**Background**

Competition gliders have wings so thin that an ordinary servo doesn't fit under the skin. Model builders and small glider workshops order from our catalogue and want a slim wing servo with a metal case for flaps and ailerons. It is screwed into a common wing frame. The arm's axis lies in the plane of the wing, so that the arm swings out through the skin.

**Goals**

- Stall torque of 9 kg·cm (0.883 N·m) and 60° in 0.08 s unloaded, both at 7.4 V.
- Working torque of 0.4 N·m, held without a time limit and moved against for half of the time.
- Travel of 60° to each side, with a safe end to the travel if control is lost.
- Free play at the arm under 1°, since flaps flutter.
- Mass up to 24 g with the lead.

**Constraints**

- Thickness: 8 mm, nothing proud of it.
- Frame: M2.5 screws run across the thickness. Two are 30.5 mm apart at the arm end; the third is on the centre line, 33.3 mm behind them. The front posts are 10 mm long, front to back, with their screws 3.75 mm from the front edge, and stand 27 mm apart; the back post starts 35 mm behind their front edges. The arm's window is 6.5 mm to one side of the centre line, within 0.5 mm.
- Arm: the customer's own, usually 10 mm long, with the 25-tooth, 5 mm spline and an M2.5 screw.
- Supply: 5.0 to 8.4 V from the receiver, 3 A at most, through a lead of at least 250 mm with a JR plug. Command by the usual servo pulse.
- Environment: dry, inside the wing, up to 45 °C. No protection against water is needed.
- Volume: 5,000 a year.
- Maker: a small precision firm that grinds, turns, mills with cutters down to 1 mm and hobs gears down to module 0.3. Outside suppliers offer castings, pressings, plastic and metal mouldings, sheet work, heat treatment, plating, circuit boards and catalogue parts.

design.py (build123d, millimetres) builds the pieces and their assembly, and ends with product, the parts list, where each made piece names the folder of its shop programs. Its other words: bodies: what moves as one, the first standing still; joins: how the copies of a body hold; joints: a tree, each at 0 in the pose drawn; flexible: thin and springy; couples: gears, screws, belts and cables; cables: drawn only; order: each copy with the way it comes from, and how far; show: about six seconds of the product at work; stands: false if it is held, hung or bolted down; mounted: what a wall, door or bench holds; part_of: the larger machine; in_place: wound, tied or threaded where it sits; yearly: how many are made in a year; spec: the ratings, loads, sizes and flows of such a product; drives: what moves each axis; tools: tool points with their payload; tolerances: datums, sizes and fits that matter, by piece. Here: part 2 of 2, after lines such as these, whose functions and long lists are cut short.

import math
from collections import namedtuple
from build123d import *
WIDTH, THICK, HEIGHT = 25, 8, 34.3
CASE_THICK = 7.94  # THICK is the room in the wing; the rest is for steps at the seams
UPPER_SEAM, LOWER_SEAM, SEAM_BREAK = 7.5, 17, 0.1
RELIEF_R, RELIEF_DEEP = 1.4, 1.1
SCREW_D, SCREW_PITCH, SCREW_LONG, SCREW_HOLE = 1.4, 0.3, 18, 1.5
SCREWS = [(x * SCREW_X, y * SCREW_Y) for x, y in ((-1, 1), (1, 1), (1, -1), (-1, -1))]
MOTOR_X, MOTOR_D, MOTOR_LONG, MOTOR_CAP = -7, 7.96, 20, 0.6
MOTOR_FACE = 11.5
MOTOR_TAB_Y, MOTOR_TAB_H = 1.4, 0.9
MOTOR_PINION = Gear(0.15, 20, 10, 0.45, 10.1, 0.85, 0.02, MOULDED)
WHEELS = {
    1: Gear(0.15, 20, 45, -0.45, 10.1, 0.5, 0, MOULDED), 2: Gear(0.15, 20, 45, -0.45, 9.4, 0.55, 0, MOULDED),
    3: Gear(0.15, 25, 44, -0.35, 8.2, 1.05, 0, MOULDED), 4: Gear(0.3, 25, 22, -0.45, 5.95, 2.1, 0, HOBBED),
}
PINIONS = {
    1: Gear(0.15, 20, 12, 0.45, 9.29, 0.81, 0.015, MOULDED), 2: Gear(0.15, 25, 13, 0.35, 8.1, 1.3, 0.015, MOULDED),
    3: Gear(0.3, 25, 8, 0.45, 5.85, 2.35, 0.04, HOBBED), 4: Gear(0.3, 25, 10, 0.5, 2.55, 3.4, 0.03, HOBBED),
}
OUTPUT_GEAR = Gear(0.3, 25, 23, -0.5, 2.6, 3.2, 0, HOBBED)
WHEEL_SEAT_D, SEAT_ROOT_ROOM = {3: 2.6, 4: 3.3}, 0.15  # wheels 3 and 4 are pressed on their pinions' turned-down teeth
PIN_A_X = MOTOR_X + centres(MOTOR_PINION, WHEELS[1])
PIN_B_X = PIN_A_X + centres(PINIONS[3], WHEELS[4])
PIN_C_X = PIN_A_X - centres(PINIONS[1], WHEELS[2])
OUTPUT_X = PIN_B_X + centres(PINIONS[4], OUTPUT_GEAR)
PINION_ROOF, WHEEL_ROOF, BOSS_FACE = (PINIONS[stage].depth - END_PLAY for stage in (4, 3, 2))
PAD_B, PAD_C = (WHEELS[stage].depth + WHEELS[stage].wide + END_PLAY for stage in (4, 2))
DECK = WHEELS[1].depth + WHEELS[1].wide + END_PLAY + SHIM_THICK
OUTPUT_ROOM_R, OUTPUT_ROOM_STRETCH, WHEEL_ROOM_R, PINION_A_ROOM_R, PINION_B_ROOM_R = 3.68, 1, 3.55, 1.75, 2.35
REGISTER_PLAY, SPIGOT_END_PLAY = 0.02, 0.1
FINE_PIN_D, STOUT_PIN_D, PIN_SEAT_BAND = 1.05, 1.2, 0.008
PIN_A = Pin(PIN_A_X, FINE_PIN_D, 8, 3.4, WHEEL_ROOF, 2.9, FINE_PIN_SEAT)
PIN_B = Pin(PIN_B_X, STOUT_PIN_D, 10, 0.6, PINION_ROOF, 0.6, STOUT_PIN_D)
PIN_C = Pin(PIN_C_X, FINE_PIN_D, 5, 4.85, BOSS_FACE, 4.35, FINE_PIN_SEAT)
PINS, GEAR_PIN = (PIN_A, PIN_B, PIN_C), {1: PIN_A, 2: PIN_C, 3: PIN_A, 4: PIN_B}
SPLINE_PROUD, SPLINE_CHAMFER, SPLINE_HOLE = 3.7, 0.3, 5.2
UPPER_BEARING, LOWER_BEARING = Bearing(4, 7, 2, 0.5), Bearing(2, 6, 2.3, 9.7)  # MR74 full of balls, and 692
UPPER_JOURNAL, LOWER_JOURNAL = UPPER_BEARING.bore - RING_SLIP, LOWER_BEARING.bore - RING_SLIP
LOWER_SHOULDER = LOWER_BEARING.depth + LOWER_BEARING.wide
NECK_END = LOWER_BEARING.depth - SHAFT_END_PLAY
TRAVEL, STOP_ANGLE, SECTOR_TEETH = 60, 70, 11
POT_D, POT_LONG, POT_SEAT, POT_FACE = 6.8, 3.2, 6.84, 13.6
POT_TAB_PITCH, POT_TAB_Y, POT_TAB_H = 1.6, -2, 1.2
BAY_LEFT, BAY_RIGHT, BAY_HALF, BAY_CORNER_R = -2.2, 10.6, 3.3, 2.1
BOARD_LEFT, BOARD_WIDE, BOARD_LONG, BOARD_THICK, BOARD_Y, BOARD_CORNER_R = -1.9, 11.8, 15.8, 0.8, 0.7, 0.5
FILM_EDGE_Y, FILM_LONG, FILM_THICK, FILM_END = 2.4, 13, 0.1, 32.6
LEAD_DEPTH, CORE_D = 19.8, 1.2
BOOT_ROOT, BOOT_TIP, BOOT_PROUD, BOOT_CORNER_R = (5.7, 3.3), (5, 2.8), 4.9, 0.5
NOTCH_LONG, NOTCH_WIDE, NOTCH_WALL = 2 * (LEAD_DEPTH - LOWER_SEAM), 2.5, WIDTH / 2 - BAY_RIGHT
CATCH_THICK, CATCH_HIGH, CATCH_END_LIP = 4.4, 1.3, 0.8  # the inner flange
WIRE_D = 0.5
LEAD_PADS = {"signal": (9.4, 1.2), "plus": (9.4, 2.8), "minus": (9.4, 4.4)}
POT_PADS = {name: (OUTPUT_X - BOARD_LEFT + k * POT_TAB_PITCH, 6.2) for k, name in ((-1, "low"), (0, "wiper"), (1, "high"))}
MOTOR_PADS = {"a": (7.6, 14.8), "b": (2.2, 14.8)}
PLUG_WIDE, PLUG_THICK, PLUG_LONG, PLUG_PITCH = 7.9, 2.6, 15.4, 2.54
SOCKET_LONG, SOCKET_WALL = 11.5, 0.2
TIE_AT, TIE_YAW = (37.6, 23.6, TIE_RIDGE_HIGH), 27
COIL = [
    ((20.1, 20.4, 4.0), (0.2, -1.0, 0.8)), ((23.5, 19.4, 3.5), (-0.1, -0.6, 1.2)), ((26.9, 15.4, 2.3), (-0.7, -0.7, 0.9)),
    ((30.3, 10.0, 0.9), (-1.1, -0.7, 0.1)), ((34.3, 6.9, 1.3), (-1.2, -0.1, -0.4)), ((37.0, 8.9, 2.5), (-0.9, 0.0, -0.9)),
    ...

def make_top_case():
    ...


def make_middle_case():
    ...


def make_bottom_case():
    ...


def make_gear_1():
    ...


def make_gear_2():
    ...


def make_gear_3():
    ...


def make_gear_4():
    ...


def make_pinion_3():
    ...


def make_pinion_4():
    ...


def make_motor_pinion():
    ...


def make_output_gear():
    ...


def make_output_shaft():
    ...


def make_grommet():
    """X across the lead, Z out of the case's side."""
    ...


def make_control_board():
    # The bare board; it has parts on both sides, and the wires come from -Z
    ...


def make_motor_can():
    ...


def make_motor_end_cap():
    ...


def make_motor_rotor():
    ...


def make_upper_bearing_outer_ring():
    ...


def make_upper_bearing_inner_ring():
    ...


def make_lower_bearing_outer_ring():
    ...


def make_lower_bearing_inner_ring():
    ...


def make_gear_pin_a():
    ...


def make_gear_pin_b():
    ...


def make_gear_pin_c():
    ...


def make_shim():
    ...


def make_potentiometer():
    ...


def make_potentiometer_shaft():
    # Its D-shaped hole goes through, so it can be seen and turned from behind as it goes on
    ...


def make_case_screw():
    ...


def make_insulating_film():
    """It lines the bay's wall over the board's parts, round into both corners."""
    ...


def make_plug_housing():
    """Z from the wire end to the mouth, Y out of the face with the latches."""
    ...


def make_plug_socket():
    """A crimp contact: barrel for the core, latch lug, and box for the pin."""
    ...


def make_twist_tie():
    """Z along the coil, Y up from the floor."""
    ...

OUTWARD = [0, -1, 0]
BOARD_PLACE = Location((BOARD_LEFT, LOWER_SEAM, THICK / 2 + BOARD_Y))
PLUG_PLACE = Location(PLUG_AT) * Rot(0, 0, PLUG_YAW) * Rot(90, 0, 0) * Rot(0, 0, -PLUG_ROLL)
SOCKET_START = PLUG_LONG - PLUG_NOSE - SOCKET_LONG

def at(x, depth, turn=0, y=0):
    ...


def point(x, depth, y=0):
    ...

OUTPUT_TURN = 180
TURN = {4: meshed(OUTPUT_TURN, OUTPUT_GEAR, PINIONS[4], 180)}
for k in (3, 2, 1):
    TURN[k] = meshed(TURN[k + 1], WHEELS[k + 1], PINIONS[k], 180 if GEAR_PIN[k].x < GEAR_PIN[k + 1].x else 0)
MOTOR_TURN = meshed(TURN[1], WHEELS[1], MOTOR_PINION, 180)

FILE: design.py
if __name__ == "__main__":
    screw, socket = make_case_screw(), make_plug_socket()
    assembly = Compound(children=[
        at(0, 0) * make_middle_case(),  # Middle case-1
        at(0, 0) * make_top_case(),  # Top case-1
        at(0, 0) * make_bottom_case(),  # Bottom case-1
        *[at(x, RELIEF_DEEP, y=y) * screw for x, y in SCREWS],  # Case screw
        at(MOTOR_X, MOTOR_FACE) * make_motor_can(),  # Motor can-1
        at(MOTOR_X, MOTOR_FACE + MOTOR_LONG - MOTOR_CAP) * make_motor_end_cap(),  # Motor end cap-1
        at(MOTOR_X, MOTOR_FACE, MOTOR_TURN) * make_motor_rotor(),  # Motor rotor-1
        at(MOTOR_X, MOTOR_PINION.depth, MOTOR_TURN) * make_motor_pinion(),  # Motor pinion-1
        at(PIN_A_X, PIN_A.depth) * make_gear_pin_a(),  # Gear pin A-1
        at(PIN_B_X, PIN_B.depth) * make_gear_pin_b(),  # Gear pin B-1
        at(PIN_C_X, PIN_C.depth) * make_gear_pin_c(),  # Gear pin C-1
        at(PIN_A_X, DECK) * make_shim(),  # Shim-1
        at(PIN_A_X, PINIONS[1].depth, TURN[1]) * make_gear_1(),  # Gear 1-1
        at(PIN_C_X, PINIONS[2].depth, TURN[2]) * make_gear_2(),  # Gear 2-1
        at(PIN_A_X, WHEELS[3].depth, TURN[3]) * make_gear_3(),  # Gear 3-1
        at(PIN_A_X, PINIONS[3].depth, TURN[3]) * make_pinion_3(),  # Pinion 3-1
        at(PIN_B_X, WHEELS[4].depth, TURN[4]) * make_gear_4(),  # Gear 4-1
        at(PIN_B_X, PINIONS[4].depth, TURN[4]) * make_pinion_4(),  # Pinion 4-1
        at(OUTPUT_X, OUTPUT_GEAR.depth, OUTPUT_TURN) * make_output_gear(),  # Output gear-1
        at(OUTPUT_X, 0, OUTPUT_TURN) * make_output_shaft(),  # Output shaft-1
        at(OUTPUT_X, UPPER_BEARING.depth) * make_upper_bearing_outer_ring(),  # Upper bearing outer ring-1
        at(OUTPUT_X, UPPER_BEARING.depth) * make_upper_bearing_inner_ring(),  # Upper bearing inner ring-1
        at(OUTPUT_X, LOWER_BEARING.depth) * make_lower_bearing_outer_ring(),  # Lower bearing outer ring-1
        at(OUTPUT_X, LOWER_BEARING.depth) * make_lower_bearing_inner_ring(),  # Lower bearing inner ring-1
        at(OUTPUT_X, POT_FACE) * make_potentiometer(),  # Potentiometer-1
        at(OUTPUT_X, POT_FACE, OUTPUT_TURN) * make_potentiometer_shaft(),  # Potentiometer shaft-1
        BOARD_PLACE * make_control_board(),  # Control board-1
        at(0, FILM_END) * make_insulating_film(),  # Insulating film-1
        Location(Plane(point(WIDTH / 2, LEAD_DEPTH), x_dir=(0, 1, 0), z_dir=(1, 0, 0))) * make_grommet(),  # Grommet-1
        PLUG_PLACE * make_plug_housing(),  # Plug housing-1
        *[PLUG_PLACE * Pos(k * PLUG_PITCH, 0, SOCKET_START) * socket for k in (-1, 0, 1)],  # Plug socket
        Location(TIE_AT) * Rot(0, 0, TIE_YAW) * Rot(90, 0, 0) * make_twist_tie(),  # Twist tie-1
    ])


def pad(x, y, below=0):
    """A point under a solder hole of the board."""
    return list((BOARD_PLACE * Pos(x, y, -below)).position)


def core(side, name, finish):
    """One core of the lead, from its hole in the board to its socket; side is 1 for the signal and -1 for minus."""
    depth = LEAD_DEPTH - side * CORE_D
    way = [pad(*LEAD_PADS[name], CORE_D / 2), point(WIDTH / 2 - NOTCH_WALL - CATCH_HIGH, depth), point(WIDTH / 2, depth), point(WIDTH / 2 + BOOT_PROUD, depth)]
    way += [list(Vector(middle) + Vector(way_across).normalized() * side * CORE_D) for middle, way_across in COIL]
    way += [list((PLUG_PLACE * Pos(side * PLUG_PITCH, 0, z)).position) for z in (0, SOCKET_START + SOCKET_LONG / 3)]
    return {"d": CORE_D, "finish": finish, "through": [["case", p] for p in way]}


def wire(finish, *way):
    return {"d": WIRE_D, "finish": finish, "through": [["case", *p] for p in way]}


def pot_wire(k, name, finish):
    x, tab, (hole_x, hole_y) = OUTPUT_X + k * POT_TAB_PITCH, POT_FACE + POT_LONG + POT_TAB_H, POT_PADS[name]
    rise = BOARD_Y - POT_TAB_Y
    return wire(finish, [point(x, tab, POT_TAB_Y), [0, 1, 0]], [point(x, LOWER_SEAM + hole_y - rise, POT_TAB_Y), [0, 1, 0]], [pad(hole_x, hole_y), [0, 0, 1]])


def motor_wire(side, name, y, finish):
    """From a tab on the motor's cap, through the way at height y, and up into the board."""
    tab, hole = MOTOR_FACE + MOTOR_LONG + MOTOR_TAB_H / 2, pad(*MOTOR_PADS[name])
    bend = point(hole[0] - (BOARD_Y - y), tab, y)
    return wire(finish, [point(MOTOR_X + 0.5, tab, side * MOTOR_TAB_Y), [1, 0, 0]], [bend, [1, 0, 0]], [hole, [0, 0, 1]])


def hinge(name, x, depth, **more):
    return {"name": name, "type": "hinge", "on": "case", "moves": name, "at": point(x, depth), "axis": OUTWARD, **more}


def mesh(follows, drive, small, large, between):
    return {"follows": follows, "drive": drive, "ratio": -large.teeth / small.teeth, "between": between}


def from_front(*copies, travel=15):
    return {"put": list(copies), "from": OUTWARD, "travel": travel}


def from_back(*copies, travel=15):
    return {"put": list(copies), "from": [0, 1, 0], "travel": travel}


CASE = {"material": "aluminium 7075-T6", "finish": "#3e3e44 anodised"}
GEAR_STEEL = {"material": "case-hardening steel 16MnCr5", "finish": "steel"}
MOTOR = "coreless DC motor 8 x 20, can 7.98 mm at most, 7.4 V, 2.85 A and 4.4 mNm at stall, 46000 rpm, with flatted shaft, two leads and suppression varistor"
POT = "servo potentiometer 5 kohm, 6.8 mm, hollow D shaft, with three leads"
MR74 = "full-complement ball bearing MR74, 4 x 7 x 2, 14 balls of 1.2, MC3 play"
R692 = "ball bearing 692, 2 x 6 x 2.3, MC3 play"
PLUG = "JR servo plug, 3 ways, 8.4 V DC, 3 A"

product = {
    "name": "Slim 8 mm wing servo",
    "yearly": 5000,
    "part_of": "model aircraft",
    "stands": False,  # in use it is screwed into the wing by its three lugs
    "mounted": ["Top case-1", "Bottom case-1"],
    "pieces": {
        "Top case": {"folder": "top_case", **CASE},
        "Middle case": {"folder": "middle_case", **CASE},
        "Bottom case": {"folder": "bottom_case", **CASE},
        "Motor pinion": {"folder": "motor_pinion", **GEAR_STEEL},
        **{f"Gear {k}": {"folder": f"gear_{k}", **GEAR_STEEL} for k in WHEELS},
        **{f"Pinion {k}": {"folder": f"pinion_{k}", **GEAR_STEEL} for k in WHEEL_SEAT_D},
        "Output gear": {"folder": "output_gear", **GEAR_STEEL},
        "Output shaft": {"folder": "output_shaft", "material": "stainless steel 420", "finish": "stainless steel"},
        "Grommet": {"folder": "grommet", "material": "TPE", "finish": "black rubber"},
        "Control board": {"folder": "control_board", "material": "FR4", "finish": "green"},
        "Case screw": {"bought": "pan head screw M1.4x18, cross recess, with thread lock", "material": "steel", "finish": "nickel",
                       "threads": [{"male": True, "d": SCREW_D, "pitch": SCREW_PITCH, "from": [0, 0, 4 - SCREW_LONG], "to": [0, 0, -SCREW_LONG]}]},
        "Motor can": {"bought": MOTOR, "material": "steel", "finish": "nickel", "grams": 4.8},
        "Motor end cap": {"bought": MOTOR, "material": "PA6", "finish": "white plastic", "grams": 0.1},
        "Motor rotor": {"bought": MOTOR, "material": "steel", "finish": "steel", "grams": 0.09},
        **{f"Gear pin {name}": {"bought": f"hardened dowel pin {pin.d:g} m6 x {pin.long}", "material": "bearing steel 100Cr6", "finish": "steel"} for name, pin in zip("ABC", PINS)},
        "Shim": {"bought": "shim washer 1.1 x 2.5 x 0.1", "material": "stainless steel 304", "finish": "steel"},
        "Upper bearing outer ring": {"bought": MR74, "material": "steel", "finish": "steel", "grams": 0.12},
        "Upper bearing inner ring": {"bought": MR74, "material": "steel", "finish": "steel", "grams": 0.15},
        "Lower bearing outer ring": {"bought": R692, "material": "steel", "finish": "steel", "grams": 0.15},
        "Lower bearing inner ring": {"bought": R692, "material": "steel", "finish": "steel", "grams": 0.13},
        "Potentiometer": {"bought": POT, "material": "PBT-GF30", "finish": "dark green plastic", "grams": 0.25},
        "Potentiometer shaft": {"bought": POT, "material": "acetal (POM)", "finish": "white plastic", "grams": 0.02},
        "Insulating film": {"bought": "self-adhesive polyimide film 12.6 x 13", "material": "polyimide", "finish": "#c9801e plastic", "grams": 0.02},
        "Plug housing": {"bought": PLUG, "material": "PA6", "finish": "black plastic", "grams": 0.22},
        "Plug socket": {"bought": PLUG, "material": "brass", "finish": "nickel", "grams": 0.07},
        "Twist tie": {"bought": "foil twist tie", "material": "PET", "finish": "gold", "grams": 0.08, "flexible": True},
    },
    "bodies": {
        "case": ["Middle case-1"],
        # The inner rings are slip fits that friction takes round
        "output": ["Output shaft-1", "Output gear-1", "Upper bearing inner ring-1", "Lower bearing inner ring-1", "Potentiometer shaft-1"],
        **{f"gear {k}": [f"Gear {k}-1"] for k in (1, 2)},
        **{f"gear {k}": [f"Gear {k}-1", f"Pinion {k}-1"] for k in (3, 4)},
        "motor": ["Motor rotor-1", "Motor pinion-1"],
    },
    "joins": [
        ["Motor can-1", "Middle case-1", "glue"],  # heat-conducting epoxy, cured in a slot 7.99 wide that keeps can and cases in line
        ["Motor pinion-1", "Motor rotor-1", "glue"],  # retaining compound; the flat carries the torque
        *[[f"Gear pin {name}-1", "Top case-1", "press"] for name in "ABC"],
        *[[f"Gear {k}-1", f"Pinion {k}-1", "press"] for k in WHEEL_SEAT_D],
        ["Output gear-1", "Output shaft-1", "press"],
        ["Potentiometer shaft-1", "Output shaft-1", "press"],
        ["Upper bearing outer ring-1", "Top case-1", "press"],
        ["Lower bearing outer ring-1", "Middle case-1", "press"],
        ["Potentiometer-1", "Middle case-1", "glue"],
        ["Control board-1", "Middle case-1", "glue"],  # silicone in the slot, cured with the board held square; it peels off
        ["Insulating film-1", "Bottom case-1", "glue"],
    ],
    "joints": [
        hinge("output", OUTPUT_X, 0, range=[-TRAVEL, TRAVEL]),  # the controller's travel; the finger stops it at STOP_ANGLE
        *[hinge(f"gear {k}", GEAR_PIN[k].x, WHEELS[k].depth) for k in (4, 3, 2, 1)],
        hinge("motor", MOTOR_X, MOTOR_FACE),
    ],
    "couples": [
        mesh("gear 4", "output", PINIONS[4], OUTPUT_GEAR, ["Pinion 4-1", "Output gear-1"]),
        mesh("gear 3", "gear 4", PINIONS[3], WHEELS[4], ["Pinion 3-1", "Gear 4-1"]),
        *[mesh(f"gear {k}", f"gear {k + 1}", PINIONS[k], WHEELS[k + 1], [f"Gear {k}-1", f"Gear {k + 1}-1"]) for k in (2, 1)],
        mesh("motor", "gear 1", MOTOR_PINION, WHEELS[1], ["Motor pinion-1", "Gear 1-1"]),
    ],
    # Peak is 3.35 mNm x 361 x 0.73, at 2.2 A. Through lead and bridge the motor could give 3.95 mNm, enough for a train of 0.62.
    # Unloaded, 46000 rpm / 361 is 60 degrees in 0.08 s.
    "drives": [{"joint": "output", "by": ["Motor can-1", "Motor rotor-1"], "rated": 0.4, "peak": 0.883, "speed": 750, "brake": False}],
    "tools": [{"on": "Output shaft-1", "at": point(OUTPUT_X + 10, -SPLINE_PROUD), "payload_kg": 9}],
    # Rail VBAT: 5.0 to 8.4 V from the receiver, 3 A at most, by the red and brown cores to J1 and through the shunt R13. It feeds the bridge Q1 to Q4 and the regulator U2.
    # Rail +3V3: from U2, 15 mA, for the controller U1, the current amplifier U3, the thermistor, the gates of the low sides and the potentiometer.
    # Motor: the bridge (5 A), by two wires from J2. Potentiometer: U1's converter, by three wires from J3.
    # Command pulse: the orange core to J1, and through a resistor to U1's timer. There is no brake, fan or stop button.
    # Protection: U3 gives U1 the current, 1 V an ampere. U1 limits it to what gave the marked torque at the end test, at any supply;
    # folds it back to 0.7 A after 2 s of stall or when the thermistor beside the motor passes 80 C; and opens the bridge at 3 A.
    "cables": [
        core(1, "signal", "#ffa928 plastic"), core(0, "plus", "#f03c30 plastic"), core(-1, "minus", "#7a4848 plastic"),
        motor_wire(-1, "a", -1.7, "red plastic"), motor_wire(1, "b", -1, "blue plastic"),
        pot_wire(-1, "low", "black plastic"), pot_wire(0, "wiper", "yellow plastic"), pot_wire(1, "high", "red plastic"),
    ],
    "order": [
        # The train is built in the open top case, where each mesh can be seen and greased. Each press bears on the ring that it fits.
        {"put": ["Top case-1"]},
        from_back("Gear pin A-1", "Gear pin B-1", "Gear pin C-1"),
        from_back("Upper bearing outer ring-1", "Upper bearing inner ring-1"),
        from_front("Output shaft-1", travel=20),
        from_back("Output gear-1"),
        *[step for k in (4, 3) for step in ({"group": f"gear {k}", "steps": [{"put": [f"Pinion {k}-1"]}, from_back(f"Gear {k}-1")]}, from_back(f"@gear {k}"))],
        from_back("Gear 2-1"),
        from_back("Gear 1-1"),
        from_back("Shim-1"),
        # The middle case meets the shaft, the finger's cradle, pin B, pin A and the boss one after another, with no teeth to find.
        {"group": "middle", "steps": [{"put": ["Middle case-1"]}, from_front("Lower bearing outer ring-1", "Lower bearing inner ring-1")]},
        from_back("@middle"),
        {"group": "motor", "steps": [{"put": ["Motor can-1", "Motor end cap-1", "Motor rotor-1"]}, from_front("Motor pinion-1")]},
        from_back("@motor"),
        # Flat and key let the potentiometer on one way only, with its wiper centred when the sector is.
        from_back("Potentiometer-1", "Potentiometer shaft-1"),
        # The lead is threaded through the grommet, and the eight wires are soldered by hand while the board is still free; neither is a step
        from_back("Control board-1"),
        {"put": ["Grommet-1"], "from": [1, 0, 0], "travel": 10},
        {"group": "bottom", "steps": [{"put": ["Bottom case-1"]}, from_front("Insulating film-1", travel=20)]},
        from_back("@bottom", travel=20),
        from_front(*[f"Case screw-{k}" for k in (1, 2, 3, 4)], travel=22),
        {"put": ["Plug housing-1", "Plug socket-1", "Plug socket-2", "Plug socket-3"], "from": [0, 0, 1], "travel": 15},
        {"put": ["Twist tie-1"], "in_place": "tied"},
    ],
    "show": [
        {"move": {"output": TRAVEL}, "seconds": 1.2},
        {"move": {"output": -TRAVEL}, "seconds": 2},
        {"move": {"output": TRAVEL / 3}, "seconds": 1.2},
        {"move": {"output": -TRAVEL / 3}, "seconds": 0.8},
        {"move": {"output": 0}, "seconds": 0.8},
    ],
    # All that sets a mesh is cut in one set-up of each case, and measured from its seam face and its bearing seat.
    "tolerances": {
        "Top case": {"general": "ISO 2768-fH", "datums": [[0, 3.8, -UPPER_SEAM], [OUTPUT_X, 0, -UPPER_BEARING.depth - 1], [PIN_C_X, 0, 1 - BOSS_FACE]], "features": [
            {"at": [OUTPUT_X, 0, -UPPER_BEARING.depth - 1], "size": "js6", "ra": 0.8},
            *[{"at": [pin.x, 0, 1 - pin.roof], "size": [-PIN_SEAT_BAND / 2, PIN_SEAT_BAND / 2], "position": 0.02} for pin in PINS],
            {"at": [PIN_C_X, WHEEL_ROOM_R - REGISTER_PLAY, -UPPER_SEAM - 0.1], "size": "h7", "position": 0.02},
            {"at": [OUTPUT_X + OUTPUT_ROOM_STRETCH + OUTPUT_ROOM_R, 0, 1 - UPPER_SEAM], "size": "H7", "position": 0.02},
            *[{"at": [x, y, -depth], "place": 0.02} for x, y, depth in (
                (OUTPUT_X, 3.3, UPPER_BEARING.depth), (PIN_A_X, 1.2, WHEEL_ROOF), (PIN_B_X, 1.2, PINION_ROOF), (PIN_C_X, 1.2, BOSS_FACE))],
            *[{"at": [0, side * CASE_THICK / 2, -4], "place": 0.01} for side in (-1, 1)]]},
        "Middle case": {"general": "ISO 2768-fH", "datums": [[0, 3.8, -UPPER_SEAM], [OUTPUT_X, 0, -LOWER_BEARING.depth - 1], [MOTOR_X, 0, 0.3 - MOTOR_FACE]], "features": [
            {"at": [OUTPUT_X, 0, -LOWER_BEARING.depth - 1], "size": "js6", "ra": 0.8},
            *[{"at": [x, 0, -depth], "size": "H7", "position": 0.02} for x, depth in ((MOTOR_X, MOTOR_FACE - 0.3), (PIN_A_X, DECK + 0.4), (PIN_B_X, PAD_B + 1))],
            {"at": [PIN_C_X - WHEEL_ROOM_R, 0, -BOSS_FACE], "size": "H7", "position": 0.02},
            {"at": [OUTPUT_X + OUTPUT_ROOM_STRETCH + OUTPUT_ROOM_R - REGISTER_PLAY, 0, 1 - UPPER_SEAM], "size": "h7", "position": 0.02},
            *[{"at": [x, y, -depth], "place": 0.02} for x, y, depth in (
                (OUTPUT_X, 2.7, LOWER_SHOULDER), (PIN_A_X, 1.2, DECK), (PIN_B_X, 0.9, PAD_B), (PIN_C_X - 1.6, 0, PAD_C))],
            *[{"at": [1, side * (BAY_HALF - REGISTER_PLAY), -LOWER_SEAM - 1], "place": 0.01} for side in (-1, 1)],
            *[{"at": [0, side * CASE_THICK / 2, -12], "place": 0.01} for side in (-1, 1)]]},
        "Bottom case": {"general": "ISO 2768-fH", "datums": [[0, 3.8, -LOWER_SEAM], [1, BAY_HALF, -LOWER_SEAM - 1]], "features": [
            {"at": [1, -BAY_HALF, -LOWER_SEAM - 1], "place": 0.02},
            *[{"at": [0, side * CASE_THICK / 2, -25], "place": 0.01} for side in (-1, 1)]]},
        "Output shaft": {"general": "ISO 2768-fH", "datums": [[0, 2.15, -UPPER_BEARING.depth], [0, UPPER_JOURNAL / 2, -UPPER_BEARING.depth - 1]], "features": [
            *[{"at": [0, d / 2, -bearing.depth - 1], "size": "js5", "ra": 0.4} for d, bearing in ((UPPER_JOURNAL, UPPER_BEARING), (LOWER_JOURNAL, LOWER_BEARING))],
            {"at": [0, 1.2, -NECK_END], "place": 0.02}]},
    },
    "spec": {"grams": 21, "volts": 7.4, "loads": [{"joint": "output", "newton_metres": 0.883}]},
}
